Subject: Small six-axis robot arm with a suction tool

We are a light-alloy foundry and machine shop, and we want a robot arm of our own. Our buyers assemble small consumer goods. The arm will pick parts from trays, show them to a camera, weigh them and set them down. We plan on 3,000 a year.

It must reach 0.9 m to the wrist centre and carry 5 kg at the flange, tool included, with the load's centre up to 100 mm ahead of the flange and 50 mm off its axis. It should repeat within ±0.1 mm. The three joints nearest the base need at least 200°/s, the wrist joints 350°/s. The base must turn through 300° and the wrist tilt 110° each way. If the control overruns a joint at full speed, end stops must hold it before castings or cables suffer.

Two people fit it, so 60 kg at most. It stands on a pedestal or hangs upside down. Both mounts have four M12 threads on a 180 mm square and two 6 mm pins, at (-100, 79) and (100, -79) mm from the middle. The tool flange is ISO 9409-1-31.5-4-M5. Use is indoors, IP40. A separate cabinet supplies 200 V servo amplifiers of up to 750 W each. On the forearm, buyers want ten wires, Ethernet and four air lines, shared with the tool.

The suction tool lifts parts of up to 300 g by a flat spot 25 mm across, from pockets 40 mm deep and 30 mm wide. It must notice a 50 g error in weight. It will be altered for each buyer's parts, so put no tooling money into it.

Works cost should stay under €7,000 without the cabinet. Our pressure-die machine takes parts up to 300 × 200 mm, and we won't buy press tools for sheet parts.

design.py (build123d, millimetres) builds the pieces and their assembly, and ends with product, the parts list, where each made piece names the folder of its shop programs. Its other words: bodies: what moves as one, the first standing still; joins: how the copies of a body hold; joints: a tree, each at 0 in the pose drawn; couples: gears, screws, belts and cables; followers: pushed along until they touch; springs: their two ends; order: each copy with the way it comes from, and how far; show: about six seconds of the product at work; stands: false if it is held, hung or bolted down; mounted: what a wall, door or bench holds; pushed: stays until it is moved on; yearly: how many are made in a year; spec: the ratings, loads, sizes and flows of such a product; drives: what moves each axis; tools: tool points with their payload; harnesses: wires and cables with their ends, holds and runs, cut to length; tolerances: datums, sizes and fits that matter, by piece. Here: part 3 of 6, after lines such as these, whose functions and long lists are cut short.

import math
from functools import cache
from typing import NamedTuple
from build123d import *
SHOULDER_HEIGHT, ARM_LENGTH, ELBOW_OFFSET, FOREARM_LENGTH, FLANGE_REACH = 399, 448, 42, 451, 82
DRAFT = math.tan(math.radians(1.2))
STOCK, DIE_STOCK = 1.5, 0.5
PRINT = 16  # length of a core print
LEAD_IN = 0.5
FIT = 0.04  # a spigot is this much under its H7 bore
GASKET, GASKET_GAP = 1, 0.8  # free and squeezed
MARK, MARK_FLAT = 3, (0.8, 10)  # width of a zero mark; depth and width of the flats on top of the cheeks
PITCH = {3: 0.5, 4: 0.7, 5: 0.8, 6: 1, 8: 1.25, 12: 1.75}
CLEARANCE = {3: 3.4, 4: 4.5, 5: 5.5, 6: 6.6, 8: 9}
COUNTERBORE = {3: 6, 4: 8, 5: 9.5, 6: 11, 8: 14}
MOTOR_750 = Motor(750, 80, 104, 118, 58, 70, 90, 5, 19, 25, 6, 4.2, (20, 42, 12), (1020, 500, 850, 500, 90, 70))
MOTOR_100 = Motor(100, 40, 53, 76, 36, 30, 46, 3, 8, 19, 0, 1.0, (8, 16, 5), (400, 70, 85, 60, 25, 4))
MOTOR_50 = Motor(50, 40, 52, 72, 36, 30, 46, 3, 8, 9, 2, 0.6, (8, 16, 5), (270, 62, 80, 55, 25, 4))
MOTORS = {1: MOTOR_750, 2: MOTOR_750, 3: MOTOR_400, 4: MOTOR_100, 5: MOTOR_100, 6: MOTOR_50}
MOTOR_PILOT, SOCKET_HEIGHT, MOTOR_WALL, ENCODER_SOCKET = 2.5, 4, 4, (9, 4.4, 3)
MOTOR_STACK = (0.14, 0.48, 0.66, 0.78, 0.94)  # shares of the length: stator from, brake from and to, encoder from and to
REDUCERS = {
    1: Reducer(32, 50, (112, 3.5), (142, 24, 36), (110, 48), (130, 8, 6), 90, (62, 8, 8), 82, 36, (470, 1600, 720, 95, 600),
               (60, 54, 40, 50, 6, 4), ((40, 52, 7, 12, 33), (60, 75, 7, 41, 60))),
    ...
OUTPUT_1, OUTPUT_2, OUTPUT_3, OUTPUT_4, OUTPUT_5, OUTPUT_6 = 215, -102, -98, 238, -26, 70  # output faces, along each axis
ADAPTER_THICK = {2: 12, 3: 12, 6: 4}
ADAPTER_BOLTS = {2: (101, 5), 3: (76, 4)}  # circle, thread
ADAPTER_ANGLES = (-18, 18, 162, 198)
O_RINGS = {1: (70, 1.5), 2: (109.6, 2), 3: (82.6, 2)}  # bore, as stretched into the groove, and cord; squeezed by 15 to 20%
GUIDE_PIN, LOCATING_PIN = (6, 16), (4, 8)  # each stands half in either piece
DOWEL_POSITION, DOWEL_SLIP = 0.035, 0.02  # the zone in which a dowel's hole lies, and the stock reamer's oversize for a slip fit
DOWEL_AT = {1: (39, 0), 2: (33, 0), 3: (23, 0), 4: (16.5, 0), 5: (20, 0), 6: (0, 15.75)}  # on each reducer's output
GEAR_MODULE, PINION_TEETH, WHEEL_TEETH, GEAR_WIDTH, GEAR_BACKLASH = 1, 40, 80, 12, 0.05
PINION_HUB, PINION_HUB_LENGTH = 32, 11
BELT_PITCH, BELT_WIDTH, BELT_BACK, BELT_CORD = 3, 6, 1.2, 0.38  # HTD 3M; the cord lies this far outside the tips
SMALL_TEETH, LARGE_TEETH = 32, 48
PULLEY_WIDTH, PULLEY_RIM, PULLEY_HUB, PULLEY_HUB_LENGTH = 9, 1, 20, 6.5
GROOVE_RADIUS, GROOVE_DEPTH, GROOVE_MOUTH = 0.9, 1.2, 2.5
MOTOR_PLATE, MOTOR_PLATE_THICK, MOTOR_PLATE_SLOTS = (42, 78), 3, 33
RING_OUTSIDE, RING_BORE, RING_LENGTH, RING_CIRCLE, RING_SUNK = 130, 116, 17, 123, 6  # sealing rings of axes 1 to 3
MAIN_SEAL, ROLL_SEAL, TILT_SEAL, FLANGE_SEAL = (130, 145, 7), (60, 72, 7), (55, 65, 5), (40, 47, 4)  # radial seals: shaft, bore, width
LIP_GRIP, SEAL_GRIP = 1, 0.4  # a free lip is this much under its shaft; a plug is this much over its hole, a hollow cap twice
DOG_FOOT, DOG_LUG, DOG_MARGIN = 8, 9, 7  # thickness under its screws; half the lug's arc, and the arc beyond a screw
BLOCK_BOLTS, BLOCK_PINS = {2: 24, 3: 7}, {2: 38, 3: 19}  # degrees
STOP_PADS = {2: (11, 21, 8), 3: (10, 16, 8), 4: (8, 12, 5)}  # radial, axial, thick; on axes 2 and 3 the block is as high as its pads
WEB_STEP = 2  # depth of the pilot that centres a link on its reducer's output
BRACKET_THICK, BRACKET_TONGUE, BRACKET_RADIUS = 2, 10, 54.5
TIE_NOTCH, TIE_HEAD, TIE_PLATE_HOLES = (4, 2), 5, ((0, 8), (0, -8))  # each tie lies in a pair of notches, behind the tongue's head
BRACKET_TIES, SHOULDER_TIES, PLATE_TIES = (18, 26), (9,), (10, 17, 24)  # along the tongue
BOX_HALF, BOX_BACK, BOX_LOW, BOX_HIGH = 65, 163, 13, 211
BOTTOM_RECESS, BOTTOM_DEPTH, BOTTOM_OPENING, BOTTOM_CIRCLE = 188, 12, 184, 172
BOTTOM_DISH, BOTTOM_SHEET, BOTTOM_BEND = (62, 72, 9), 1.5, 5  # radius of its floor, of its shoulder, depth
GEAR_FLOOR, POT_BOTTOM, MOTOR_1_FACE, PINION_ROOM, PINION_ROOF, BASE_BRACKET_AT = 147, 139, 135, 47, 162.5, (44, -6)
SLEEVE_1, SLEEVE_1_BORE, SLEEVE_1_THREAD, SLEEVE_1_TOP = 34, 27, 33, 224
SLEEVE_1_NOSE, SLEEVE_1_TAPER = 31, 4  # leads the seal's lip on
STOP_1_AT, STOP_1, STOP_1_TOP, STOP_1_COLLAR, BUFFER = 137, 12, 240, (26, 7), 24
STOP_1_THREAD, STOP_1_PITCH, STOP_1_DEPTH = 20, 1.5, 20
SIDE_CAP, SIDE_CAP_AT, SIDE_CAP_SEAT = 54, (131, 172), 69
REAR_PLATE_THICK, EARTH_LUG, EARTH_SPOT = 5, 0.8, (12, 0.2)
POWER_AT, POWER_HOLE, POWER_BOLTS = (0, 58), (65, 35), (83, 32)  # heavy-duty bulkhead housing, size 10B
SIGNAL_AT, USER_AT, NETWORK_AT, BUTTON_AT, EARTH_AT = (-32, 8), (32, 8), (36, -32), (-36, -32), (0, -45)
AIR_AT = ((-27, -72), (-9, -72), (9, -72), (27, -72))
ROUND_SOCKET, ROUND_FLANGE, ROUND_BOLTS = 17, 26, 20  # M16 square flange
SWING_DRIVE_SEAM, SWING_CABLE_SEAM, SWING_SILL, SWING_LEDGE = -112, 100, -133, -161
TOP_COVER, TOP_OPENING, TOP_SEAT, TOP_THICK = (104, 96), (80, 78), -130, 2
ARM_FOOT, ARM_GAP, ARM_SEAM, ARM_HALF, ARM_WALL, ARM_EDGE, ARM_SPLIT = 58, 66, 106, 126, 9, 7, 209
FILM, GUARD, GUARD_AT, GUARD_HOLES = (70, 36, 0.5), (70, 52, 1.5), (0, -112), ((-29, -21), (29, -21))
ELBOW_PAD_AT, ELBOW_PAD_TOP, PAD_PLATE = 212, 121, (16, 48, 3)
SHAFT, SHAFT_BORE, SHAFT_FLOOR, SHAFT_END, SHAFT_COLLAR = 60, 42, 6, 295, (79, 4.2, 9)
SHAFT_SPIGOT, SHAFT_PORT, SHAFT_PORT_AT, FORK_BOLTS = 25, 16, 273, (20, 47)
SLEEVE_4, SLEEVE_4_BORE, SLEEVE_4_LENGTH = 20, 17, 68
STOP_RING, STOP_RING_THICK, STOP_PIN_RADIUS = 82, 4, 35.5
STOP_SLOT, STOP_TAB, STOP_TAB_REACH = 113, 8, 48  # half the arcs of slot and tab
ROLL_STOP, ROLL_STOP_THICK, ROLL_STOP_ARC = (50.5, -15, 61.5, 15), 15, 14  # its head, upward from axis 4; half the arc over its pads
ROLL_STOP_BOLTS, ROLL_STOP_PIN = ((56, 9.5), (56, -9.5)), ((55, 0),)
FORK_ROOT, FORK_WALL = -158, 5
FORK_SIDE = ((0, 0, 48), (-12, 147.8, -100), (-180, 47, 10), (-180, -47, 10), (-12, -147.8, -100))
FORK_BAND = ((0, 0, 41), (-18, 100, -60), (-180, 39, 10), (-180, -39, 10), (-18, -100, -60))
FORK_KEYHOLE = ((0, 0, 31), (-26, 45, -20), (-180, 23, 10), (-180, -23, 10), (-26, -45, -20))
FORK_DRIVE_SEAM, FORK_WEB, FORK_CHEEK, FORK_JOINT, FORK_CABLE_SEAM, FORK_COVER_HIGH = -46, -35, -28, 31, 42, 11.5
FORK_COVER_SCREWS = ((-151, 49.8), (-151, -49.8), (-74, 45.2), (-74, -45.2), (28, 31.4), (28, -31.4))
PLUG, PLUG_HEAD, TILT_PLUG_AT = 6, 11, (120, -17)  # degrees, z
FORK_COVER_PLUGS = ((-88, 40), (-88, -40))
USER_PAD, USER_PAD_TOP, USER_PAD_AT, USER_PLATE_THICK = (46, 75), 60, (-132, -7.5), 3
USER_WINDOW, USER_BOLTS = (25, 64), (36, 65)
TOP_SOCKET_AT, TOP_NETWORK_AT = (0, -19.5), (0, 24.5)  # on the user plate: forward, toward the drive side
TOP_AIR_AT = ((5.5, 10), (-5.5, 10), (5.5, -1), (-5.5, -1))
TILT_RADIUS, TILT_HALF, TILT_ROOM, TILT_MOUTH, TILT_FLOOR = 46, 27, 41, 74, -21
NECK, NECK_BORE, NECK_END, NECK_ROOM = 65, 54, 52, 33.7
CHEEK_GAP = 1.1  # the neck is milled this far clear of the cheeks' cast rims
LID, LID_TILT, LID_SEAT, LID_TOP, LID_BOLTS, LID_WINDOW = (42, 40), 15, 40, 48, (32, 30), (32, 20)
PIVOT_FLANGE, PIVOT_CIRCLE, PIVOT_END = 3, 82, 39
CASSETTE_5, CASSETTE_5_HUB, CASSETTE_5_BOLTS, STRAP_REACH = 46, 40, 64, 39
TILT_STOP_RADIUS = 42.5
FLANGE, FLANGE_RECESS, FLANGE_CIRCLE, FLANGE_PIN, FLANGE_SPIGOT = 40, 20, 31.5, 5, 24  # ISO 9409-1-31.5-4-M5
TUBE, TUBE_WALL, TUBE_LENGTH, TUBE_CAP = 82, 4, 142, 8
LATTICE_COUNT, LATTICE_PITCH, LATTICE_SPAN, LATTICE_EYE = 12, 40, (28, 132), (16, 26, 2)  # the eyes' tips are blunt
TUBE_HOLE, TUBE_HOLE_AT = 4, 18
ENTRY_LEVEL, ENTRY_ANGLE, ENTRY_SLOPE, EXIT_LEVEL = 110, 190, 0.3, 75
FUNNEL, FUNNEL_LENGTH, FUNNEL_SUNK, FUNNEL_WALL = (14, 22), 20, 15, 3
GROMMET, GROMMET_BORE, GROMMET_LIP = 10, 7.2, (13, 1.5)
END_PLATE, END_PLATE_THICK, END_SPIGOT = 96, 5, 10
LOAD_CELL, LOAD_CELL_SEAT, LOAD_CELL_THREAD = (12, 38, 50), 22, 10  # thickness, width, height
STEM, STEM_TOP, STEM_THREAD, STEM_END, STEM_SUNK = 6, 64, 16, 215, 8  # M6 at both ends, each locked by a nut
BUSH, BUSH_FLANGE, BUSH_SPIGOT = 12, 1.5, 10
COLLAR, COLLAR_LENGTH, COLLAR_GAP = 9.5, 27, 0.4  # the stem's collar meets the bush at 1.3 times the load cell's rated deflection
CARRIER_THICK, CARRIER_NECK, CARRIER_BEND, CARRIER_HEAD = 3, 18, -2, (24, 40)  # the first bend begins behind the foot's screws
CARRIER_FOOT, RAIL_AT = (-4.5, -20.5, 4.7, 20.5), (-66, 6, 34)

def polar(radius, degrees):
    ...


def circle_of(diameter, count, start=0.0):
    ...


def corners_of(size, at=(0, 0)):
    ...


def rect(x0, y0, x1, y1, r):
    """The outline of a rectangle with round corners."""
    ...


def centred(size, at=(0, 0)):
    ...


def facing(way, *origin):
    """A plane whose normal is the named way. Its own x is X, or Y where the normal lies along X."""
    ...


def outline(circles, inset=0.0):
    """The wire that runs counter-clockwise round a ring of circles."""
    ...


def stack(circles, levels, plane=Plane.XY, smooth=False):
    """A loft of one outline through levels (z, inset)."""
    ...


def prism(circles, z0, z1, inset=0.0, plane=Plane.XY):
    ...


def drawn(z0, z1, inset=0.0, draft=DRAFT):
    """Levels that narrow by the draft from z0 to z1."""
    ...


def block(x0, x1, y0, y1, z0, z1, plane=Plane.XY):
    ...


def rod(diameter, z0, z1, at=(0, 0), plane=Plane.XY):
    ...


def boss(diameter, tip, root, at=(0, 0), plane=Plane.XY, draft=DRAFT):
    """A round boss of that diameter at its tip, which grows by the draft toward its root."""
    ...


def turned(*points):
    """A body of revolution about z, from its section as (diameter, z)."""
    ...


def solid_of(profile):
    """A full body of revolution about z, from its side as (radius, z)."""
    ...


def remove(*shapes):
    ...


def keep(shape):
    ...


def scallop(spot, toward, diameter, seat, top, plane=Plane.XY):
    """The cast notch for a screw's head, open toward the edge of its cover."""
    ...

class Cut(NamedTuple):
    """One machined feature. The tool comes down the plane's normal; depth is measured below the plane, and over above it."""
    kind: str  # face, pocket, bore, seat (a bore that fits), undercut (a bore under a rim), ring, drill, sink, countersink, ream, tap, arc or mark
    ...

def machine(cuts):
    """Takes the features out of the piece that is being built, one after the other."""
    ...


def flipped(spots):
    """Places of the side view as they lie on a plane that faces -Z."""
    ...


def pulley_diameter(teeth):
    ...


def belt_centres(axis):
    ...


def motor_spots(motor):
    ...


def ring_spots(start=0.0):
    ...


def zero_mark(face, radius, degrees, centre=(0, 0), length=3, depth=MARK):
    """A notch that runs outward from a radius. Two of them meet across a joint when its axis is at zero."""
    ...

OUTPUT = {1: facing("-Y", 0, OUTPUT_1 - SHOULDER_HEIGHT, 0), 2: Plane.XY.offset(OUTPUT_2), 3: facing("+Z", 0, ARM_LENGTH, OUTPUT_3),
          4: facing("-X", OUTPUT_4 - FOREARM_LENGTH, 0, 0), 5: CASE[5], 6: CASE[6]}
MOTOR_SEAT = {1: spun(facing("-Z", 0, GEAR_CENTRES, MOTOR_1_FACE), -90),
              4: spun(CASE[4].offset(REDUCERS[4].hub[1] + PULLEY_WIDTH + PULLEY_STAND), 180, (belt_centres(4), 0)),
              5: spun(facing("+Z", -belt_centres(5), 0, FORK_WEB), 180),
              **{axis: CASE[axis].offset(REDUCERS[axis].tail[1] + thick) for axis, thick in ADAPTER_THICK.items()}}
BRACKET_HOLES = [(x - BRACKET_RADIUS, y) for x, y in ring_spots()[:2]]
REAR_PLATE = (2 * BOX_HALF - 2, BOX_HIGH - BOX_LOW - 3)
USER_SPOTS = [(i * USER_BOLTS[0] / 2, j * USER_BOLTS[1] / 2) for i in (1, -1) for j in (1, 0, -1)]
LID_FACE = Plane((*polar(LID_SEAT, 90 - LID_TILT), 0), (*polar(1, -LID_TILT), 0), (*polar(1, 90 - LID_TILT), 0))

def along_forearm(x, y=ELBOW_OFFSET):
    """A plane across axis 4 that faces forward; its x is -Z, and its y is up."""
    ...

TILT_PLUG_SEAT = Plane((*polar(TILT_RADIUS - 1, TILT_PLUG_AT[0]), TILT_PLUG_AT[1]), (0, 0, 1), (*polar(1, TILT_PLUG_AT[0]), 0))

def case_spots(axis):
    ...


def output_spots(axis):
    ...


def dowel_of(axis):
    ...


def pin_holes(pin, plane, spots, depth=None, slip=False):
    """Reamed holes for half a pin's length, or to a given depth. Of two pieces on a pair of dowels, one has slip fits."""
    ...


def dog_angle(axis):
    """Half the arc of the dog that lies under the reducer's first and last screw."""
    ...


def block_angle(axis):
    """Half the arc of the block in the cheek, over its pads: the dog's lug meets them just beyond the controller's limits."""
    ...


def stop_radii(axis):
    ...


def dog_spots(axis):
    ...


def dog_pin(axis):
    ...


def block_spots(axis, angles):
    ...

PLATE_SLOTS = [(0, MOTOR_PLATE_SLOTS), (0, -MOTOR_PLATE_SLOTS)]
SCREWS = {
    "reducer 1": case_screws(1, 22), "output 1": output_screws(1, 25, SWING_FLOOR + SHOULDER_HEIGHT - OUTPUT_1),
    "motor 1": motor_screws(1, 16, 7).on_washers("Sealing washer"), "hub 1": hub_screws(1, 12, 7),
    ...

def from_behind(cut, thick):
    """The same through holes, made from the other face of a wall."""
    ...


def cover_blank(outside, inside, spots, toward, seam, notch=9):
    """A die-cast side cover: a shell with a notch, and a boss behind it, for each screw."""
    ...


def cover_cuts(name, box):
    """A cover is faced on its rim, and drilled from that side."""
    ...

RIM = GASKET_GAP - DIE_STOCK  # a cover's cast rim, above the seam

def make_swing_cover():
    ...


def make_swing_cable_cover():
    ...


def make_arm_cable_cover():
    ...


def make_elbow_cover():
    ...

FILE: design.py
@cache
def fork_cover_blank(seam):
    """Crowned, with a flat in the shape of a keyhole."""
    side, bodies = math.copysign(1, seam), []
    for inset, start, drop in ((0.4, RIM, 0), (3.8, -1, 2.4)):
        rows = ((FORK_SIDE, 4.5 - drop / 2, inset), (FORK_BAND, 9.3 - drop * 0.7, inset * 0.7),
                (FORK_KEYHOLE, GASKET_GAP + FORK_COVER_HIGH - drop, inset / 4))
        with BuildPart() as body:
            add(Solid.make_loft([Plane.XY.offset(seam + side * z) * outline(circles, less) for circles, z, less in rows]))
            add(stack(FORK_SIDE, ((seam + side * start, inset - 0.2), (seam + side * rows[0][1], inset))))
            keep(stack(rect(FORK_ROOT + inset - 0.2, -100, 100, 100, 5), drawn(seam - side * 2, seam + side * 20, 0, 2 * DRAFT)))
            for spot in FORK_COVER_PLUGS:
                if drop:
                    remove(boss(8, seam + side * 1.5, seam + side * 12, spot, draft=3 * DRAFT))
                else:
                    add(boss(9, seam + side * FORK_COVER_HIGH, seam + side * 4, spot, draft=3 * DRAFT))
        bodies.append(body.part)
    return cover_blank(*bodies, FORK_COVER_SCREWS, [(x if x < 0 else 2 * x, 2 * y) for x, y in FORK_COVER_SCREWS], seam, 7)


def fork_cover_cuts(name):
    return [*cover_cuts(name, (-160, -58, 50, 58)), from_behind(SCREWS[f"{name} plugs"].tapped(12), FORK_COVER_HIGH - 1.5)]


@cache
def make_wrist_cover():
    with BuildPart() as cover:
        add(fork_cover_blank(FORK_CABLE_SEAM))
        machine(fork_cover_cuts("wrist cover"))
    return cover.part


def make_belt_cover():
    with BuildPart() as cover:
        add(fork_cover_blank(FORK_DRIVE_SEAM))
        machine(fork_cover_cuts("belt cover"))
    return cover.part


@cache
def tilt_envelope():
    with BuildPart() as body:
        add(solid_of(((TILT_RADIUS - 0.6, -TILT_HALF - 1), (TILT_RADIUS, 0), (TILT_RADIUS - 0.6, TILT_HALF + 1))))
        add(along_forearm(0, 0) * turned((0, 15), (NECK - 3, 15), (NECK, NECK_END - 4), (NECK, NECK_END + 1), (0, NECK_END + 2)))
        # The neck is relieved where the cheeks pass.
        remove(boss(2 * FORK_SIDE[0][2] + 1.6, TILT_HALF + 1, 50), boss(2 * FORK_SIDE[0][2] + 1.6, -TILT_HALF - 1, -50))
    return body.part


@cache
def tilt_core():
    with BuildPart() as core:
        add(rod(2 * TILT_ROOM - 4, TILT_FLOOR, 12))
        add(rod(TILT_MOUTH - 2, 0, TILT_HALF + PRINT))
        remove(block(-30, 30, -21, 30, -8, 20, LID_FACE))
        with BuildPart():
            add(rod(NECK_BORE - 0.4, 0, NECK_END + PRINT, plane=along_forearm(0, 0)))
            keep(block(0, 100, -50, 50, TILT_FLOOR, -TILT_FLOOR))
    return core.part


def tilt_cuts():
    drive, cable, end = facing("-Z", 0, 0, -TILT_HALF), Plane.XY.offset(TILT_HALF), along_forearm(NECK_END, 0)
    clear, neck = 2 * (FORK_SIDE[0][2] + CHEEK_GAP), NECK_ROOM - TILT_HALF
    return [
        Cut("bore", "drive side", drive, clear, 0, over=neck),
        Cut("seat", "pilot for the reducer's output", drive, REDUCERS[5].output, TILT_HALF + OUTPUT_5),
        from_behind(SCREWS["output 5"].through(6), SCREWS["output 5"].grip),
        Cut("ream", "hole for the stop pin", drive, 4, 10.5, [(-TILT_STOP_RADIUS, 0)]),
        pin_holes(LOCATING_PIN, OUTPUT[5], [DOWEL_AT[5]], TILT_FLOOR - OUTPUT_5 + 1), zero_mark(drive, TILT_RADIUS - 0.5, -90),
        Cut("bore", "cable side", cable, clear, 0, over=neck, cored=TILT_MOUTH - 4),
        Cut("seat", "pilot for the pivot ring", cable, TILT_MOUTH, 5, cored=TILT_MOUTH - 4),
        SCREWS["output 5"].sunk(3), SCREWS["pivot ring"].tapped(),
        Cut("face", "end of the neck", end, centred((NECK + 2, NECK + 2)), over=2),
        Cut("seat", "pilot for the adapter", end, NECK_BORE, 2, cored=40),
        Cut("bore", "room for the adapter's boss", end.offset(-2), NECK_BORE - 2, 1.5, cored=40), SCREWS["reducer 6"].tapped(),
        Cut("pocket", "seat of the lid", LID_FACE, (*centred((LID[0] + 1, LID[1] + 1)), 5.5), over=7),
        Cut("pocket", "window over the motor's sockets", LID_FACE, (*centred(LID_WINDOW), 5.5), 9), SCREWS["tilt lid"].tapped(),
        Cut("sink", "seat of the plug", TILT_PLUG_SEAT, PLUG_HEAD + 1, 0, over=2), Cut("drill", "hole for the plug", TILT_PLUG_SEAT, PLUG, 8),
    ]


def make_tilt_housing():
    with BuildPart() as housing:
        add(tilt_envelope())
        remove(tilt_core())
        machine(tilt_cuts())
    return housing.part


@cache
def lid_blank():
    with BuildPart() as lid:
        add(stack(rect(*centred(LID), 5), drawn(-DIE_STOCK, 10, 0, 2 * DRAFT)))
        keep(rod(2 * LID_TOP, -30, 30, plane=facing("+Y", 0, 0, -LID_SEAT)))
        remove(stack(rect(*centred((LID_WINDOW[0] - 4, LID_WINDOW[1])), 6), drawn(-1, 4, 0, 0.5)))
        remove([scallop((x, y), (2 * x, 2 * y), 6.5, SCREWS["tilt lid"].grip, 12) for x, y in corners_of(LID_BOLTS)])
    return lid.part


def lid_cuts():
    return [Cut("face", "seat", facing("-Z", 0, 0, 0), centred((LID[0] + 2, LID[1] + 2)), over=DIE_STOCK),
            Cut("drill", "clearance for M3", facing("-Z", 0, 0, 0), CLEARANCE[3], 4, corners_of(LID_BOLTS))]


def make_tilt_lid():
    with BuildPart() as lid:
        add(lid_blank())
        machine(lid_cuts())
    return lid.part


@cache
def side_cap_blank():
    """A low pyramid with a hollow back."""
    def pyramid(side, foot, eaves, top):
        return Solid.make_loft([Plane.XY.offset(z) * outline(rect(*centred((s, s)), r))
                                for s, r, z in ((side, 7, foot), (side - 0.6, 6.7, eaves), (15, 7, top))], ruled=True)

    with BuildPart() as cap:
        add(pyramid(SIDE_CAP, -DIE_STOCK, 3.5, SCREWS["side cap"].grip))
        remove(pyramid(SIDE_CAP - 6, -1, 1.5, 3.5))
        add(boss(13, -DIE_STOCK, 5, draft=4 * DRAFT))
    return cap.part


def side_cap_cuts():
    return [Cut("face", "seat", facing("-Z", 0, 0, 0), centred((SIDE_CAP + 2, SIDE_CAP + 2)), over=DIE_STOCK),
            Cut("drill", "clearance for M6", facing("-Z", 0, 0, 0), CLEARANCE[6], 7)]


def make_side_cap():
    with BuildPart() as cap:
        add(side_cap_blank())
        machine(side_cap_cuts())
    return cap.part


# ================================================================ turned pieces, each about its own z
class Section(NamedTuple):
    """Outside and bore of a turned piece as (diameter, z), each from the lower end to the upper."""
    outside: tuple
    bore: tuple = ()

    def body(self):
        bore = self.bore or ((0, self.outside[0][1]), (0, self.outside[-1][1]))
        return turned(*self.outside, *bore[::-1])


def stepped(start, *steps, inside=False):
    """A run of diameters, each (diameter, z where it ends), with a lead-in at both ends."""
    lead = 2 * LEAD_IN * (1 if inside else -1)
    points, z = [(steps[0][0] + lead, start)], start + LEAD_IN
    for d, end in steps:
        points += [(d, z), (d, end)]
        z = end
    return (*points[:-1], (d, z - LEAD_IN), (d + lead, z))


def end_face(z, up=True):
    return facing("+Z" if up else "-Z", 0, 0, z)


def turned_piece(section, cuts=()):
    with BuildPart() as piece:
        add(section.body())
        machine(cuts)
    return piece.part


def sealing_ring_form():
    return (Section(stepped(0, (RING_OUTSIDE - 3 * FIT, RING_LENGTH)), stepped(0, (RING_BORE, RING_LENGTH), inside=True)),
            [Cut("drill", "clearance for M3", end_face(RING_LENGTH), CLEARANCE[3], RING_LENGTH + 0.5, ring_spots())])


def make_sealing_ring():
    return turned_piece(*sealing_ring_form())

def adapter_form(axis):
    """Between reducer (z = 0) and motor, with an O-ring on its rim."""
    motor, thick, rim, (circle, thread) = MOTORS[axis], ADAPTER_THICK[axis], REDUCERS[axis].tail[0] - 2 * FIT, ADAPTER_BOLTS[axis]
    grip, spots = SCREWS[f"motor {axis}"].grip, motor_spots(motor)
    return (Section(stepped(0, (rim, 7), (O_RINGS[axis][0], 9.7), (rim, thick)), stepped(0, (motor.pilot, thick), inside=True)),
            [Cut("drill", "clearance for the motor's screws", end_face(0, False), CLEARANCE[motor.thread], thick + 0.5, spots),
             Cut("sink", "counterbores", end_face(0, False), COUNTERBORE[motor.thread], thick - grip, spots),
             Cut("drill", "clearance for the reducer's screws", end_face(0, False), CLEARANCE[thread], thick + 0.5,
                 [polar(circle / 2, a) for a in ADAPTER_ANGLES])])


def make_shoulder_adapter():
    return turned_piece(*adapter_form(2))


def make_elbow_adapter():
    return turned_piece(*adapter_form(3))


def tilt_adapter_form():
    """Motor face at z = 0; it is clamped between the neck and the last reducer."""
    reducer, start = REDUCERS[6], MOTOR_SEAT[6].origin.X
    shoulder, front = NECK_END - start, OUTPUT_6 - reducer.flange[2] - start
    return (Section(stepped(0, (NECK_BORE - 2.6, shoulder - 1.6), (NECK_BORE - FIT, shoulder), (reducer.flange[0], front)),
                    stepped(0, (MOTOR_50.pilot, ADAPTER_THICK[6] - 0.3), (reducer.tail[0], front), inside=True)),
            [Cut("drill", "clearance for M3", end_face(front), CLEARANCE[3], front + 0.5, SCREWS["motor 6"].spots + case_spots(6)),
             Cut("sink", "counterbores", end_face(front), COUNTERBORE[3], front - SCREWS["motor 6"].grip, SCREWS["motor 6"].spots)])


def make_tilt_adapter():
    return turned_piece(*tilt_adapter_form())


def flange_form():
    """Closed toward the reducer. Its dowel lies under the tool's pin hole, and sets that on the zero of axis 6."""
    face, grip = FLANGE_REACH - OUTPUT_6, SCREWS["output 6"].grip
    top, spots = end_face(face), SCREWS["output 6"].spots + [(y, x) for x, y in SCREWS["flange"].spots]
    return (Section(stepped(-1.5, (FLANGE_SPIGOT - FIT, 0), (FLANGE - FIT / 2, face))),
            [Cut("seat", "recess for the tool's spigot", top, FLANGE_RECESS, 6),
             Cut("drill", "clearance for M3", top, CLEARANCE[3], face + 2, spots),
             Cut("sink", "counterbores", top, COUNTERBORE[3], face - grip, spots),
             Cut("tap", "M5 threads for the tool", top, 5, face + 2, circle_of(FLANGE_CIRCLE, 4, 45)),
             Cut("ream", "pin hole", top, FLANGE_PIN, 6.5, [(FLANGE_CIRCLE / 2, 0)]),
             pin_holes(LOCATING_PIN, top, [DOWEL_AT[6][::-1]], face + 1), zero_mark(top, FLANGE / 2 + 0.8, 0, depth=2)])


def make_tool_flange():
    return turned_piece(*flange_form())


def pivot_ring_form():
    """Its z is the tilt unit's."""
    top, screws = TILT_HALF + PIVOT_FLANGE, SCREWS["pivot ring"]
    return (Section(stepped(TILT_HALF - 2, (TILT_MOUTH - FIT, TILT_HALF), (2 * TILT_RADIUS - 1, top), (TILT_SEAL[0] - FIT, PIVOT_END)),
                    stepped(TILT_HALF - 2, (CASSETTE_5, PIVOT_END), inside=True)),
            [screws.through(over=0), Cut("countersink", "countersinks", screws.plane, 6.8, spots=screws.spots),
             Cut("tap", "threads for the cassette", screws.plane, 3, 6.2, flipped(SCREWS["cassette 5"].spots))])


def make_pivot_ring():
    return turned_piece(*pivot_ring_form())


def shaft_form(stock=0.0):
    """The hollow shaft of axis 4, from the reducer's output face; stock is left on the seal's track for grinding."""
    end, (collar, near, far) = SHAFT_END - OUTPUT_4, SHAFT_COLLAR
    return (Section(stepped(-2, (SHAFT_SPIGOT - FIT, 0), (SHAFT - FIT, near), (collar, far), (SHAFT - FIT + stock, end)),
                    stepped(-2, (SLEEVE_4, SHAFT_FLOOR), (SHAFT_BORE, end), inside=True)),
            [Cut("drill", "clearance for M4", end_face(0, False), CLEARANCE[4], SHAFT_FLOOR + 1, [(y, x) for x, y in output_spots(4)]),
             pin_holes(LOCATING_PIN, end_face(0, False), flipped([DOWEL_AT[4][::-1]]), SHAFT_FLOOR + 1),
             Cut("ream", "hole for the stop pin", end_face(near, False), 4, far - near + 1, [(0, -STOP_PIN_RADIUS)]),
             Cut("tap", "threads for the fork", end_face(end), 5, 13, corners_of(FORK_BOLTS)),
             Cut("drill", "way for the wires", facing("-X", -SHAFT / 2, 0, SHAFT_PORT_AT - OUTPUT_4), SHAFT_PORT, 12)])


def make_roll_shaft():
    return turned_piece(*shaft_form())


def base_sleeve_form():
    """From the floor of the gear pot, into which it is screwed with thread sealant; the swing's seal runs on its upper end."""
    top = SLEEVE_1_TOP - GEAR_FLOOR
    foot = stepped(-8, (SLEEVE_1_THREAD, -2.5), (SLEEVE_1_THREAD - 2.2, 0), (SLEEVE_1 + 4, 1.5), (SLEEVE_1, top))[:-2]
    tip = (SLEEVE_1, top - SLEEVE_1_TAPER), (SLEEVE_1_NOSE + 2 * LEAD_IN, top - LEAD_IN), (SLEEVE_1_NOSE, top)
    return Section((*foot, *tip), stepped(-8, (SLEEVE_1_BORE, top), inside=True)), []


def make_base_sleeve():
    return turned_piece(*base_sleeve_form())


def roll_sleeve_form():
    """Set into the shaft's floor with retaining compound; it keeps the hoses off the fast input."""
    return Section(stepped(-SLEEVE_4_LENGTH, (SLEEVE_4 - 0.5, -SHAFT_FLOOR - 2), (SLEEVE_4 - FIT, 0), (SLEEVE_4 + 4, 2)),
                   stepped(-SLEEVE_4_LENGTH, (SLEEVE_4_BORE, 2), inside=True)), []


def make_roll_sleeve():
    return turned_piece(*roll_sleeve_form())


def stop_pin_form():
    top, (collar, high) = STOP_1_TOP - BOX_HIGH + 1, STOP_1_COLLAR
    return (Section(stepped(-STOP_1_DEPTH, (STOP_1_THREAD, -3), (STOP_1_THREAD - 2.2, 0), (collar, high), (STOP_1, top))),
            [Cut("drill", "hole for a hook spanner", facing("+X", collar / 2, 0, high / 2), 4, 5)])


def make_stop_pin():
    return turned_piece(*stop_pin_form())


def gear_outline(teeth):
    """Involute teeth of 20 degrees, with one tooth on the x axis."""
    pitch, pressure = GEAR_MODULE * teeth / 2, math.radians(20)
    base, root, tip = pitch * math.cos(pressure), pitch - 1.25 * GEAR_MODULE, pitch + GEAR_MODULE

    def half(r):
        angle = math.acos(min(base / r, 1))
        return math.degrees((math.pi * GEAR_MODULE / 2 - GEAR_BACKLASH) / (2 * pitch) + math.tan(pressure) - pressure - math.tan(angle) + angle)

    edges = []
    for k in range(teeth):
        up, down = ([polar(r, 360 * k / teeth + side * half(r)) for r in (root, pitch, tip)] for side in (-1, 1))
        edges += [Edge.make_three_point_arc(*up), Edge.make_line(up[2], down[2]), Edge.make_three_point_arc(*down[::-1]),
                  Edge.make_line(down[0], polar(root, 360 * (k + 1) / teeth - half(root)))]
    return Face(Wire(edges))


def pinion_form(stock=0.0):
    """Stock is left in the bore for grinding."""
    end = PINION_HUB_LENGTH + GEAR_WIDTH
    return (Section(stepped(0, (PINION_HUB, PINION_HUB_LENGTH), (GEAR_MODULE * (PINION_TEETH + 2), end)),
                    stepped(0, (MOTOR_750.shaft - stock, end), inside=True)),
            [Cut("tap", "thread for the set screw", facing("-X", -PINION_HUB / 2, 0, PINION_HUB_LENGTH / 2), 4, 8.5)])


def keyway(motor, z0, z1):
    return block(0, motor.shaft / 2 + 0.46 * motor.key, -motor.key / 2, motor.key / 2, z0, z1)


def cut_teeth(teeth, z):
    with BuildSketch(Plane.XY.offset(z)) as gaps:
        Circle(GEAR_MODULE * teeth)
        add(gear_outline(teeth), mode=Mode.SUBTRACT)
    extrude(gaps.sketch, GEAR_WIDTH, mode=Mode.SUBTRACT)


def make_pinion():
    with BuildPart() as pinion:
        add(turned_piece(*pinion_form()))
        cut_teeth(PINION_TEETH, PINION_HUB_LENGTH)
        remove(keyway(MOTOR_750, 0, PINION_HUB_LENGTH + GEAR_WIDTH))
    return pinion.part


def wheel_form(stock=0.0):
    screws = SCREWS["hub 1"]
    return (Section(stepped(0, (GEAR_MODULE * (WHEEL_TEETH + 2), GEAR_WIDTH)),
                    stepped(0, (REDUCERS[1].hub[2] - stock, screws.grip), (REDUCERS[1].hub[0] + 2, GEAR_WIDTH), inside=True)),
            [Cut("drill", "clearance for M4", end_face(0, False), CLEARANCE[4], screws.grip + 1, screws.spots)])


def make_gear_wheel():
    with BuildPart() as wheel:
        add(turned_piece(*wheel_form()))
        cut_teeth(WHEEL_TEETH, 0)
    return wheel.part


# ================================================================ sheet pieces
def flat(size, corner, thick, holes=(), windows=()):
    """A plate on z = 0, with holes as (diameter, places) and windows as (size, corner radius, place)."""
    with BuildPart() as plate:
        with BuildSketch():
            RectangleRounded(*size, corner)
            for diameter, places in holes:
                with Locations(*places):
                    Circle(diameter / 2, mode=Mode.SUBTRACT)
            for window, radius, place in windows:
                with Locations(place):
                    RectangleRounded(*window, radius, mode=Mode.SUBTRACT)
        extrude(amount=thick)
    return plate.part


def rear_plate_threads():
    return [(3, 0.5, SCREWS["round sockets"].spots), (4, 0.7, [*SCREWS["power socket"].spots, EARTH_AT]), (8, 1, AIR_AT),
            (12, 1, [NETWORK_AT]), (16, 1, [BUTTON_AT])]


def make_rear_plate(tapped=True):  # the seat of its earth lug is masked for painting
    holes = [(CLEARANCE[4], SCREWS["rear plate"].spots), (ROUND_SOCKET + 0.4, [SIGNAL_AT, USER_AT])]
    return flat(REAR_PLATE, 5, REAR_PLATE_THICK, holes + [(d, places) for d, _, places in rear_plate_threads() if tapped],
                [(POWER_HOLE, 3, POWER_AT)])


def user_plate_threads():
    return [(3, 0.5, SCREWS["top socket"].spots), (8, 1, TOP_AIR_AT), (12, 1, [TOP_NETWORK_AT])]


def make_user_plate(tapped=True):
    holes = [(CLEARANCE[3], USER_SPOTS), (ROUND_SOCKET + 0.4, [TOP_SOCKET_AT])]
    return flat(USER_PAD, 4, USER_PLATE_THICK, holes + [(d, places) for d, _, places in user_plate_threads() if tapped])


def make_top_cover():
    return flat(TOP_COVER, 8, TOP_THICK, [(CLEARANCE[4], SCREWS["top cover"].spots)])


def make_motor_plate():  # its slots set the belt's tension
    return flat(MOTOR_PLATE, 6, MOTOR_PLATE_THICK, [(MOTOR_100.pilot + 0.5, [(0, 0)]), (CLEARANCE[3], motor_spots(MOTOR_100))],
                [((8.5, CLEARANCE[4]), 2.2, at) for at in PLATE_SLOTS])


def tie_tongue(start, ties, plane=Plane.XY):
    """A notched tongue along the plane's x."""
    half, (long, deep) = BRACKET_TONGUE / 2, TIE_NOTCH
    with BuildPart() as tongue:
        add(block(start, ties[-1] + TIE_HEAD, -half, half, 0, BRACKET_THICK, plane))
        remove([prism(rect(*centred((long, 2 * deep), (x, y)), 1), 0, BRACKET_THICK, plane=plane) for x in ties for y in (half, -half)])
    return tongue.part


def make_cable_bracket(ties):  # the harness is tied to its tongue
    t, half = BRACKET_THICK, BRACKET_TONGUE / 2
    wing = [(2 * t, half), (5, half), (5, 9), (1, 13), (1, 19.8), (7.3, 19.8), (8.9, 14), (10.1, 5)]
    with BuildPart() as bracket:
        with BuildSketch():
            Polygon(*[(x, -y) for x, y in wing], *wing[::-1], align=None)
            with Locations(*BRACKET_HOLES):
                Circle(CLEARANCE[3] / 2, mode=Mode.SUBTRACT)
        extrude(amount=t)
        with BuildSketch(Plane.XZ):
            with Locations((2 * t, -t)):
                Circle(2 * t)
                Circle(t, mode=Mode.SUBTRACT)
                Rectangle(2 * t, 2 * t, align=(Align.MAX, Align.MIN), mode=Mode.INTERSECT)
        extrude(amount=half, both=True)
        add(tie_tongue(t, ties, Plane((0, 0, 0), (0, 0, -1), (1, 0, 0))))
    return bracket.part


def make_tie_plate():
    with BuildPart() as plate:
        add([prism([(x, y, 4) for x, y in TIE_PLATE_HOLES], 0, BRACKET_THICK), tie_tongue(0, PLATE_TIES)])
        with Locations(*TIE_PLATE_HOLES):
            Hole(CLEARANCE[3] / 2)
    return plate.part


def make_pad_plate():
    return flat(PAD_PLATE[:2], 7.9, PAD_PLATE[2], [(CLEARANCE[4], SCREWS["pad plate"].spots)])


def carrier_foot():
    """It lies under two of the user plate's screws, with a relief on each side of the neck."""
    t = CARRIER_THICK
    with BuildPart() as foot:
        add(prism(rect(*CARRIER_FOOT, 2), 0, t))
        remove(block(-20, CARRIER_BEND, -CARRIER_NECK / 2, CARRIER_NECK / 2, 0, t))
        remove([prism(((-20, y, t / 2), (CARRIER_BEND, y, t / 2)), 0, t) for _, y in circle_of(CARRIER_NECK + t, 2, 90)])
        with Locations(*circle_of(USER_BOLTS[1] / 2, 2, 90)):
            Hole(CLEARANCE[3] / 2)
    return foot.part


def carrier_cuts():
    return [Cut("tap", "threads for the rail", facing("+Z", *RAIL_AT), 4, CARRIER_THICK + 2, SCREWS["rail"].spots)]


def make_rail_bracket():  # its neck rises behind the plug
    t, half, (back, aside, top) = CARRIER_THICK, CARRIER_NECK / 2, RAIL_AT
    riser = CARRIER_BEND - 2 * t
    with BuildPart() as bracket:
        with BuildSketch(Plane.XZ) as side:
            Polygon((CARRIER_BEND + 1, 0), (CARRIER_BEND + 1, t), (riser + t, t), (riser + t, top), (back, top), (back, top - t),
                    (riser, top - t), (riser, 0), align=None)
            for x, z, radius in ((riser, 0, 2 * t), (riser + t, t, t), (riser, top - t, t), (riser + t, top, 2 * t)):
                fillet(side.vertices().sort_by_distance((x, z, 0))[0], radius)
        extrude(amount=half, both=True)
        add([carrier_foot(), prism(rect(*centred(CARRIER_HEAD, (back, aside)), 3), top - t, top)])
        machine(carrier_cuts())
    return bracket.part


def make_cassette_strap():  # keeps the hub of the axis 5 cassette still
    spots = SCREWS["strap hub"].spots + SCREWS["strap"].spots
    with BuildPart() as strap:
        add(prism([(x, y, 4) for x, y in spots], 0, BRACKET_THICK))
        with Locations(*spots):
            Hole(CLEARANCE[3] / 2)
    return strap.part


def make_stop_ring():
    """The shaft's pin runs in its slot and then carries it round, so that axis 4 can pass a full turn before the tab meets a pad."""
    with BuildPart() as ring:
        with BuildSketch():
            Circle(STOP_RING / 2)
            Polygon((0, 0), polar(STOP_TAB_REACH, -90 - STOP_TAB), polar(STOP_TAB_REACH, STOP_TAB - 90), align=None)
            Circle(SHAFT / 2 + 0.3, mode=Mode.SUBTRACT)
            SlotArc(Edge.make_circle(STOP_PIN_RADIUS, Plane.XY, 90 - STOP_SLOT, 90 + STOP_SLOT), 5, mode=Mode.SUBTRACT)
        extrude(amount=STOP_RING_THICK)
    return ring.part


def roll_stop_ends():
    return pad_seats(4, ROLL_STOP_ARC, STOP_RING / 2 + 1 + STOP_PADS[4][0] / 2, ROLL_STOP_THICK - STOP_PADS[4][1] / 2)


def roll_stop_blank():
    """A tee: its head is pinned and screwed to the elbow housing, and its nose stands in the way of the stop ring's tab."""
    with BuildPart() as stop:
        add(block(STOP_RING / 2 + 1, ROLL_STOP[0], ROLL_STOP[1], ROLL_STOP[3], 0, ROLL_STOP_THICK))
        remove([block(-20, 20, -20, 20, 0, 20, end) for end in roll_stop_ends()])
        add(prism(rect(*ROLL_STOP, 3), 0, ROLL_STOP_THICK))
    return stop.part


def roll_stop_cuts():
    top = end_face(ROLL_STOP_THICK)
    return [Cut("drill", "clearance for M5", top, CLEARANCE[5], ROLL_STOP_THICK + 1, ROLL_STOP_BOLTS),
            pin_holes(GUIDE_PIN, top, ROLL_STOP_PIN, ROLL_STOP_THICK + 1)]


def make_roll_stop():
    with BuildPart() as stop:
        add(roll_stop_blank())
        machine(roll_stop_cuts())
    return stop.part


def sector(axis, half, z0, z1):
    """A piece of a ring round a reducer's nose, about the x axis."""
    inner, outer = stop_radii(axis)
    with BuildPart() as piece:
        with BuildSketch(Plane.XY.offset(z0)):
            Circle(outer)
            Circle(inner, mode=Mode.SUBTRACT)
            Polygon((0, 0), polar(2 * outer, -half), (2 * outer, 0), polar(2 * outer, half), align=None, mode=Mode.INTERSECT)
        extrude(amount=z1 - z0)
    return piece.part


def pad_seats(axis, half, radius, z):
    """The two ends of a stop that lies about the x axis. They are set back, so that the faces of the pads are radial."""
    return [Plane(Rot(0, 0, side * half) * facing(out, radius, -side * STOP_PADS[axis][2], z).location) for side, out in ((1, "+Y"), (-1, "-Y"))]


def block_ends(axis):
    return pad_seats(axis, block_angle(axis), sum(stop_radii(axis)) / 2, STOP_PADS[axis][1] / 2)


def dog_blank(axis):
    """Its seat is z = 0. The foot and its screws pass over the block; the lug reaches down to the web."""
    with BuildPart() as dog:
        add([sector(axis, dog_angle(axis), -DOG_FOOT, 0), sector(axis, DOG_LUG, WEB_STEP + 1 - REDUCERS[axis].flange[1], 0)])
    return dog.part


def block_blank(axis):
    with BuildPart() as stop:
        add(sector(axis, block_angle(axis), 0, STOP_PADS[axis][1]))
        remove([block(-20, 20, -20, 20, 0, 20, end) for end in block_ends(axis)])
    return stop.part


def sector_seat(axis, half, plane):
    inner, outer = stop_radii(axis)
    (near, _), (_, side) = polar(inner, half), polar(outer, half)
    return Cut("face", "seat, with the stub of the sprue", plane, (round(near - 3), round(-side - 3), round(outer + 3), round(side + 3)),
               over=1.5)


def dog_cuts(axis):
    return [sector_seat(axis, dog_angle(axis), end_face(0)), pin_holes(GUIDE_PIN, end_face(0), dog_pin(axis)),
            Cut("drill", "clearance", end_face(0), CLEARANCE[REDUCERS[axis].bolts[2]], DOG_FOOT + 1, dog_spots(axis))]


def block_cuts(axis):
    seat = end_face(0, False)
    return [sector_seat(axis, block_angle(axis), seat), SCREWS[f"block {axis}"].tapped()._replace(plane=seat),
            pin_holes(GUIDE_PIN, seat, block_spots(axis, BLOCK_PINS), slip=True)]


def make_dog(axis):
    with BuildPart() as dog:
        add(dog_blank(axis))
        machine(dog_cuts(axis))
    return dog.part


def make_stop_block(axis):
    with BuildPart() as stop:
        add(block_blank(axis))
        machine(block_cuts(axis))
    return stop.part


def make_stop_pad(axis):
    return flat(STOP_PADS[axis][:2], 1, STOP_PADS[axis][2])


def bottom_cover_profile():
    """The inside of the dish as (radius, z), from its middle."""
    floor, shoulder, depth = BOTTOM_DISH
    return (0, 0), (floor, 0), (shoulder, depth), (BOTTOM_RECESS / 2 - 0.5, depth)


def make_bottom_cover():
    with BuildPart() as cover:
        with BuildSketch(Plane.XZ):
            with BuildLine():
                FilletPolyline(*bottom_cover_profile(), radius=BOTTOM_BEND)
                offset(amount=BOTTOM_SHEET, side=Side.RIGHT)
            make_face()
        revolve(axis=Axis.Z)
        with Locations(*SCREWS["bottom cover"].spots):
            Hole(CLEARANCE[4] / 2)
    return cover.part


def gasket_under(cover, z):
    """Cut to the rim of its cover, which lies at z."""
    rim = max((face for face in cover.faces().filter_by(Plane.XY) if abs(face.center().Z - z) < 0.01), key=lambda face: face.area)
    with BuildPart() as gasket:
        extrude(rim.moved(Pos(0, 0, -z)), GASKET, dir=(0, 0, 1))
    return gasket.part


def make_swing_gasket():
    return gasket_under(make_swing_cover(), SWING_DRIVE_SEAM - GASKET_GAP)


def make_swing_cable_gasket():
    return gasket_under(make_swing_cable_cover(), SWING_CABLE_SEAM + GASKET_GAP)


def make_arm_gasket():
    return gasket_under(make_arm_cable_cover(), ARM_SEAM + GASKET_GAP)


def make_elbow_gasket():
    return gasket_under(make_elbow_cover(), GASKET_GAP)


def make_wrist_gasket():
    return gasket_under(make_wrist_cover(), FORK_CABLE_SEAM + GASKET_GAP)


def make_rear_gasket():
    return flat(REAR_PLATE, 5, GASKET, [(CLEARANCE[4], SCREWS["rear plate"].spots)],
                [((REAR_PLATE[0] - 23, REAR_PLATE[1] - 16), 12, (0, 0))])


def make_top_gasket():
    return flat(TOP_COVER, 8, GASKET, [(CLEARANCE[4], SCREWS["top cover"].spots)], [(TOP_OPENING, 20, (0, 0))])


def make_user_gasket():
    return flat(USER_PAD, 4, GASKET, [(CLEARANCE[3], USER_SPOTS)], [(USER_WINDOW, 3, (0, 0))])


def make_guard_plate():  # under the harness's loop, notched for the bracket
    return flat(GUARD[:2], 4, GUARD[2], [(CLEARANCE[3], GUARD_HOLES)], [((46, 26), 4, (0, -GUARD[1] / 2))])


def make_sliding_film():
    return flat(FILM[:2], 6, FILM[2])


# ================================================================ tool, along z from the flange's face
SPIGOT_SCREWS = [Plane((*polar(TUBE / 2, a), TUBE_LENGTH - END_SPIGOT / 2), (0, 0, 1), (*polar(1, a), 0)) for a in (25, 145, 265)]
HOSE_ENTRY = Plane((*polar(TUBE / 2, ENTRY_ANGLE), ENTRY_LEVEL), z_dir=(*polar(1, ENTRY_ANGLE), -ENTRY_SLOPE)).offset(-FUNNEL_SUNK)


def make_lattice_tube():
    with BuildPart() as eyes:
        wide, high, tip = LATTICE_EYE
        flank = (tip, -high / 2), (wide, 0), (tip, high / 2)
        for row, z in enumerate(range(LATTICE_SPAN[0] + 2, LATTICE_SPAN[1] + 1, LATTICE_PITCH // 2)):
            eye = Solid.make_loft([Wire.make_polygon([(x, side * y * x / TUBE, z + side * dz) for side in (1, -1) for y, dz in flank])
                                   for x in (TUBE / 2 - 8, TUBE / 2 + 1)], ruled=True)
            with PolarLocations(0, LATTICE_COUNT, 180 / LATTICE_COUNT * (row % 2)):
                add(eye)
        keep(rod(2 * TUBE, *LATTICE_SPAN))
    with BuildPart() as tube:
        add(turned((CLEARANCE[6], 0), (TUBE - 10, 0), (TUBE, 6), (TUBE, TUBE_LENGTH), (TUBE - 2 * TUBE_WALL, TUBE_LENGTH),
                   (TUBE - 2 * TUBE_WALL, TUBE_CAP + 4), (TUBE - 16, TUBE_CAP), (20, TUBE_CAP), (16, LOAD_CELL_SEAT),
                   (CLEARANCE[6], LOAD_CELL_SEAT)))
        remove(eyes.part)
        (throat, mouth), floor = FUNNEL, FUNNEL_WALL / 2
        add(HOSE_ENTRY * turned((0, -floor), (throat + 2 * FUNNEL_WALL, -floor), (mouth + 2 * FUNNEL_WALL, FUNNEL_LENGTH), (0, FUNNEL_LENGTH)))
        remove(HOSE_ENTRY * turned((0, -floor), (GROMMET, -floor), (GROMMET, floor), (throat, floor), (mouth, FUNNEL_LENGTH + 2),
                                   (0, FUNNEL_LENGTH + 2)))
        keep(rod(TUBE, 0, TUBE_LENGTH))
        bell = tube.faces().filter_by(GeomType.CONE).sort_by(lambda face: face.distance_to(HOSE_ENTRY.offset(FUNNEL_SUNK / 2).origin))[0]
        fillet([edge for edge in bell.edges() if math.hypot(*tuple(edge @ 0.5)[:2]) > TUBE / 2 - 0.1], FUNNEL_WALL / 2)
        remove([rod(CLEARANCE[5], 0, TUBE_CAP, spot) for spot in SCREWS["tool"].spots],
               rod(FLANGE_PIN + 0.3, 0, TUBE_CAP, (FLANGE_CIRCLE / 2, 0)))
        remove([rod(3.2, -TUBE_WALL - 1, 1, plane=plane) for plane in SPIGOT_SCREWS])
        remove(rod(TUBE_HOLE, -TUBE_WALL - 1, 1, (TUBE_HOLE_AT - SPIGOT_SCREWS[0].origin.Z, 0), SPIGOT_SCREWS[0]))
    return tube.part


def make_end_plate():
    """Its outer face is z = 0; spigot and boss stand into the tube."""
    spigot, bore, top = TUBE - 2 * TUBE_WALL - 0.6, BUSH_SPIGOT + 0.3, END_PLATE_THICK + END_SPIGOT
    with BuildPart() as plate:
        add(turned((bore, 0), (END_PLATE - 1, 0), (END_PLATE, 0.5), (END_PLATE, END_PLATE_THICK), (spigot, END_PLATE_THICK),
                   (spigot, top - 1), (spigot - 2, top),
                   (spigot - 22, top), (spigot - 22, END_PLATE_THICK), (22, END_PLATE_THICK), (19, top), (bore, top)))
        place = end_face(TUBE_LENGTH + END_PLATE_THICK, False)
        remove([place.to_local_coords(rod(2.3, -14, 0, plane=plane)) for plane in SPIGOT_SCREWS])
    return plate.part


def bush_form():
    """From the end plate's outer face. It takes side loads off the load cell."""
    top = -END_SPIGOT - END_PLATE_THICK
    return Section(stepped(top, (BUSH_SPIGOT, 0), (BUSH, BUSH_FLANGE)), ((STEM + 0.3, top), (STEM + 0.3, BUSH_FLANGE))), []


def make_guide_bush():
    return turned_piece(*bush_form())


def stem_form():
    """It hangs from the load cell, which weighs what the cup holds."""
    return Section(stepped(STEM_TOP, (STEM, STEM_END + STEM_SUNK))), []


def make_stem():
    return turned_piece(*stem_form())


def collar_form():
    """A slim sleeve, set on the stem with retaining compound against a feeler gauge."""
    return Section(stepped(0, (COLLAR, COLLAR_LENGTH)), stepped(0, (STEM + 0.1, COLLAR_LENGTH), inside=True)), []


def make_stop_collar():
    return turned_piece(*collar_form())


# ================================================================ bought units, by their outer sizes
def tapped_holes(thread, spots, z0, z1, pitch=None):
    return [{"male": False, "d": thread, "pitch": pitch or PITCH[thread], "from": [x, y, z0], "to": [x, y, z1]} for x, y in spots]


def stud(thread, z0, z1, pitch=None):
    return [{"male": True, "d": thread, "pitch": pitch or PITCH[thread], "from": [0, 0, z0], "to": [0, 0, z1]}]


def set_screw_thread(outside, bore, z):
    return [{"male": False, "d": 4, "pitch": PITCH[4], "from": [outside / 2, 0, z], "to": [bore / 2, 0, z]}]


def open_threads(threads):
    remove([rod(t["d"], t["from"][2], t["to"][2], t["from"][:2]) for t in threads if not t["male"]])


def motor_threads(motor):
    return tapped_holes(motor.thread, motor_spots(motor), 0, 11 if motor.frame > 40 else 7)


def rotor_threads(motor):
    return tapped_holes(5 if motor.shaft > 8 else 3, [(0, 0)], -motor.shaft_length, 10 - motor.shaft_length) if motor.key else []


def motor_sockets(motor):
    """Power and encoder: plug, place along the motor, and the pocket's length, width and depth."""
    if motor.frame > 40:
        return ("Micro-Fit 2x3", 40, 10.1, 7.1, 6), ("JST GH 6", 60, *ENCODER_SOCKET)
    return ("JST PA 6", 35, 14.2, 5.5, 4.5), ("JST GH 6", 48, *ENCODER_SOCKET)


def motor_stack(motor):
    return [round(share * motor.length) for share in MOTOR_STACK]


def bearing_seats(motor):
    return 1, motor_stack(motor)[2] + 1


@cache
def make_motor(motor):
    """The case: flange, housing and encoder cap."""
    length, mouth, (stator, _, shield, encoder, end) = motor.length, motor.frame / 2 + SOCKET_HEIGHT, motor_stack(motor)
    with BuildPart() as case:
        for side, low, high in ((motor.frame, 0, 0.12), (motor.frame - 1.5, 0.12, 0.5), (motor.frame, 0.5, 0.7)):
            add(block(-side / 2, side / 2, -side / 2, side / 2, round(low * length), round(high * length)))
        keep(rod(motor.corner, 0, length))
        add(solid_of(((motor.cap / 2, length / 2), (motor.cap / 2, length - 4), (motor.cap / 2 - 4, length))))
        add(rod(motor.pilot - FIT, -MOTOR_PILOT, 0))
        for _, z, long, wide, deep in motor_sockets(motor):
            add(block(-wide / 2 - 1, wide / 2 + 1, 0, mouth, z - long / 2 - 1, z + long / 2 + 1))
            remove(block(-wide / 2, wide / 2, mouth - deep, mouth, z - long / 2, z + long / 2))
        remove(rod(motor.bearing[0] + 2, -MOTOR_PILOT, end), rod(motor.frame - 2 * MOTOR_WALL, stator, shield),
               rod(motor.cap - 2 * MOTOR_WALL, encoder, end))
        remove([rod(motor.bearing[1], z, z + motor.bearing[2]) for z in bearing_seats(motor)])
        open_threads(motor_threads(motor))
    return case.part


@cache
def make_rotor(motor):
    """Shaft, magnets, brake disc and code disc."""
    tip, radius, journal, (stator, brake, _, encoder, _) = -motor.shaft_length, motor.shaft / 2, motor.bearing[0] - FIT, motor_stack(motor)
    with BuildPart() as rotor:
        add(Section(stepped(tip, (motor.shaft - 0.01, 0), (journal, stator + 2), (motor.frame / 2, brake - 2), (journal, brake + 2.5),
                            (0.6 * motor.frame, brake + 4.5),
                            (journal, encoder + 2.5), (motor.cap / 2, encoder + 4.5))).body())
        if motor.key:
            add(block(radius - 1, radius + 0.4 * motor.key, 0.01 - motor.key / 2, motor.key / 2 - 0.01, tip + 0.5, -MOTOR_PILOT - 2))
            open_threads(rotor_threads(motor))
        else:
            remove(block(radius - 0.5, radius, -radius, radius, tip, -MOTOR_PILOT - 1))
    return rotor.part


def make_stator(motor):
    start, end = motor_stack(motor)[:2]
    return turned_piece(Section(stepped(start, (motor.frame - 2 * MOTOR_WALL, end)),
                                stepped(start, (motor.frame / 2 + 1, end), inside=True)))


def round_a_disc(motor, outside, disc, start, end):
    """A ring with a groove in which one of the rotor's discs runs."""
    bore = motor.bearing[0] + 2
    return turned_piece(Section(stepped(start, (outside - 2 * MOTOR_WALL, end)),
                                stepped(start, (bore, start + 2.3), (disc + 1, start + 4.7), (bore, end), inside=True)))


def make_brake(motor):
    return round_a_disc(motor, motor.frame, 0.6 * motor.frame, *motor_stack(motor)[1:3])


def make_encoder(motor):
    return round_a_disc(motor, motor.cap, motor.cap / 2, *motor_stack(motor)[3:])


def make_bearing(size):
    bore, outside, width = size[:3]
    return turned_piece(Section(stepped(0, (outside, width)), stepped(0, (bore, width), inside=True)))


def spline_threads(axis):
    length = REDUCERS[axis].tail[1]
    return tapped_holes(ADAPTER_BOLTS[axis][1], SCREWS[f"adapter {axis}"].spots, length, length - 9.5) if axis in ADAPTER_BOLTS else []


def reducer_waist(axis):
    """Where the crossed roller bearing ends and the gear begins."""
    return round(0.4 * REDUCERS[axis].tail[1], 1)


def gear_end(axis):
    """Where the gear ends; in a hollow unit, the input hub's rear bearing lies behind it."""
    r = REDUCERS[axis]
    return r.bearings[1][3] if r.hub and r.hollow else r.tail[1] - 1


def reducer_ring(axis, z0, z1):
    """A length of the reducer's fixed outside."""
    r = REDUCERS[axis]
    (nose, face), (flange, front, back), (tail, length) = r.nose, r.flange, r.tail
    bore = [(r.cup + 0.2, gear_end(axis)), (r.bearings[1][1] if r.hollow else r.hub[0] + 0.1, length)] if r.hub else [(r.cup + 0.2, length)]
    with BuildPart() as ring:
        add(Section(stepped(face, (nose - FIT, front), (flange, back), (tail - FIT, length)),
                    stepped(face, (r.output + 0.1, reducer_waist(axis)), *bore, inside=True)).body())
        remove([rod(CLEARANCE[r.bolts[2]], front, back, spot) for spot in case_spots(axis)])
        if axis in ADAPTER_BOLTS:
            open_threads(spline_threads(axis))
            remove(rod(GUIDE_PIN[0], front, back, *dog_pin(axis)))
        if axis == 6:
            remove(rod(FLANGE_SEAL[1], face, face + FLANGE_SEAL[2] + 1))
            remove(rod(MARK, face, front, (0, nose / 2 + 0.5)), rod(MARK, front, back, (0, flange / 2 + 0.5)))  # zero mark
        keep(rod(2 * flange, z0, z1))
    return ring.part


def make_output_bearing(axis):
    """The outer ring of the crossed roller bearing, with its rollers."""
    return reducer_ring(axis, REDUCERS[axis].nose[1], reducer_waist(axis))


def make_circular_spline(axis):
    return reducer_ring(axis, reducer_waist(axis), REDUCERS[axis].tail[1])


def output_threads(axis):
    screws = SCREWS[f"output {axis}"]
    return tapped_holes(screws.thread, screws.spots + (SCREWS["flange"].spots if axis == 6 else []), 0, screws.length - screws.grip + 1.2)


def make_output_ring(axis):
    """The bearing's inner ring, which is the output flange. It holds the input's front bearing, or carries both on a stub."""
    r, waist, (dowel, long) = REDUCERS[axis], reducer_waist(axis) - 0.1, dowel_of(axis)
    with BuildPart() as ring:
        add(Section(stepped(0, (r.output - FIT, waist)), ((r.hollow, 0), (r.hollow, waist))).body())
        open_threads(output_threads(axis))
        remove(rod(dowel + DOWEL_SLIP, 0, long / 2, DOWEL_AT[axis]))
        if axis in (4, 6):
            remove(rod(SHAFT_SPIGOT, 0, 2.3) if axis == 4 else rod(FLANGE_SPIGOT, 0, 1.5))
        if r.hub and r.hollow:
            remove(rod(r.bearings[0][1], r.bearings[0][3], waist))
        elif r.hub:
            bore, _, width, z, _ = r.bearings[1]
            add(rod(bore, waist, z + width))
    return ring.part

def make_flexspline(axis):
    r, waist = REDUCERS[axis], reducer_waist(axis)
    rim, hub, bore = gear_end(axis) - 0.2, min(r.output, r.cup) - 2, r.bearings[0][0] + 2 if r.hub else r.hollow
    return turned_piece(Section(((hub, waist - 0.1), (hub, waist + 0.1), (r.cup, waist + 0.1), (r.cup, rim)),
                                ((bore, waist - 0.1), (bore, waist + 1.5), (r.cup - 2, waist + 1.5), (r.cup - 2, rim))))


def wave_threads(axis):
    hub = REDUCERS[axis].hub
    return tapped_holes(hub[5], SCREWS[f"hub {axis}"].spots, hub[1], hub[1] - 6) if hub else []


def make_wave_generator(axis):
    r, motor = REDUCERS[axis], MOTORS[axis]
    length = r.tail[1]
    with BuildPart() as wave:
        add(rod(r.cup - 2.1, 0.7 * gear_end(axis), gear_end(axis) - 0.1))
        if r.hub:
            bore, outside, _, z, _ = r.bearings[0]
            add(Section(stepped(reducer_waist(axis) + 1.6, (r.hub[0] - FIT, r.hub[1]), (r.hub[2] - FIT, r.hub[1] + 3))).body())
            if r.hollow:
                add(rod(bore - FIT, z + 0.2, length))
            remove(rod(r.hollow or outside + FIT, 0, 2 * length))
            open_threads(wave_threads(axis))
        else:
            face = length + ADAPTER_THICK[axis]
            tip, thread = face - motor.shaft_length, SCREWS[f"shaft {axis}"].thread
            add(rod(motor.shaft + 12, tip - 2, face - MOTOR_PILOT - 1))
            remove(rod(motor.shaft, tip, face), keyway(motor, tip, face), rod(CLEARANCE[thread], 0, face),
                   rod(COUNTERBORE[thread], 0, tip - 2))
    return wave.part


def pulley_teeth(teeth, z0, z1):
    """The rim of an HTD 3M pulley: round grooves that flare into the lands."""
    tips, edges = pulley_diameter(teeth) / 2, []
    mouth, waist = math.degrees(GROOVE_MOUTH / 2 / tips), math.degrees(GROOVE_RADIUS / tips)
    for k in range(teeth):
        middle = 360 * k / teeth
        down, up = ([polar(tips - drop, middle + side * half) for drop, half in ((0, mouth), (0.1, 0.3 * mouth + 0.7 * waist), (0.35, waist))]
                    for side in (-1, 1))
        edges += [Edge.make_three_point_arc(*down), Edge.make_three_point_arc(down[2], polar(tips - GROOVE_DEPTH, middle), up[2]),
                  Edge.make_three_point_arc(*up[::-1]), Edge.make_line(up[0], polar(tips, middle + 360 / teeth - mouth))]
    return Solid.extrude(Pos(0, 0, z0) * Face(Wire(edges)), (0, 0, z1 - z0))


def make_motor_pulley():
    rim, end = PULLEY_HUB_LENGTH + PULLEY_RIM, PULLEY_HUB_LENGTH + PULLEY_WIDTH
    with BuildPart() as pulley:
        add([rod(PULLEY_HUB, 0, rim), rod(34, PULLEY_HUB_LENGTH, rim), pulley_teeth(SMALL_TEETH, rim, end)])
        remove(rod(MOTOR_100.shaft, 0, end), rod(4, 0, PULLEY_HUB, plane=facing("+X", 0, 0, PULLEY_HUB_LENGTH / 2)))
    return pulley.part


def make_reducer_pulley():
    """It goes on either way round, so that its rim and the motor pulley's guide the belt from both sides."""
    screws, between = SCREWS["hub 4"], circle_of(REDUCERS[4].hub[3], 4, 45)
    with BuildPart() as pulley:
        add([rod(49, 0, PULLEY_RIM), pulley_teeth(LARGE_TEETH, PULLEY_RIM, PULLEY_WIDTH)])
        remove(rod(REDUCERS[4].hub[2], 0, PULLEY_WIDTH), [rod(CLEARANCE[3], 0, PULLEY_WIDTH, spot) for spot in screws.spots + between],
               [rod(COUNTERBORE[3], 0, PULLEY_WIDTH - screws.grip, spot) for spot in between],
               [rod(COUNTERBORE[3], screws.grip, PULLEY_WIDTH, spot) for spot in screws.spots])
    return pulley.part


def make_belt(axis):
    wheels = (0, 0, pulley_diameter(LARGE_TEETH) / 2), (belt_centres(axis), 0, pulley_diameter(SMALL_TEETH) / 2)
    with BuildPart() as belt:
        add(prism(wheels, 0, BELT_WIDTH, -BELT_BACK))
        remove(prism(wheels, 0, BELT_WIDTH))
    return belt.part


def make_radial_seal(size):
    shaft, bore, width = size
    with BuildPart() as seal:
        add(turned((bore, 0), (bore, width), (bore - 2, width), (bore - 2, 1.5), (shaft + 4, 1.5), (shaft + 2, width - 1),
                   (shaft - LIP_GRIP, width - 1), (shaft - LIP_GRIP, width - 2), (shaft + 2, 0)))
    return seal.part


def make_o_ring(axis):
    bore, cord = O_RINGS[axis]
    with BuildPart() as ring:
        Torus((bore + cord) / 2, cord / 2)
    return ring.part
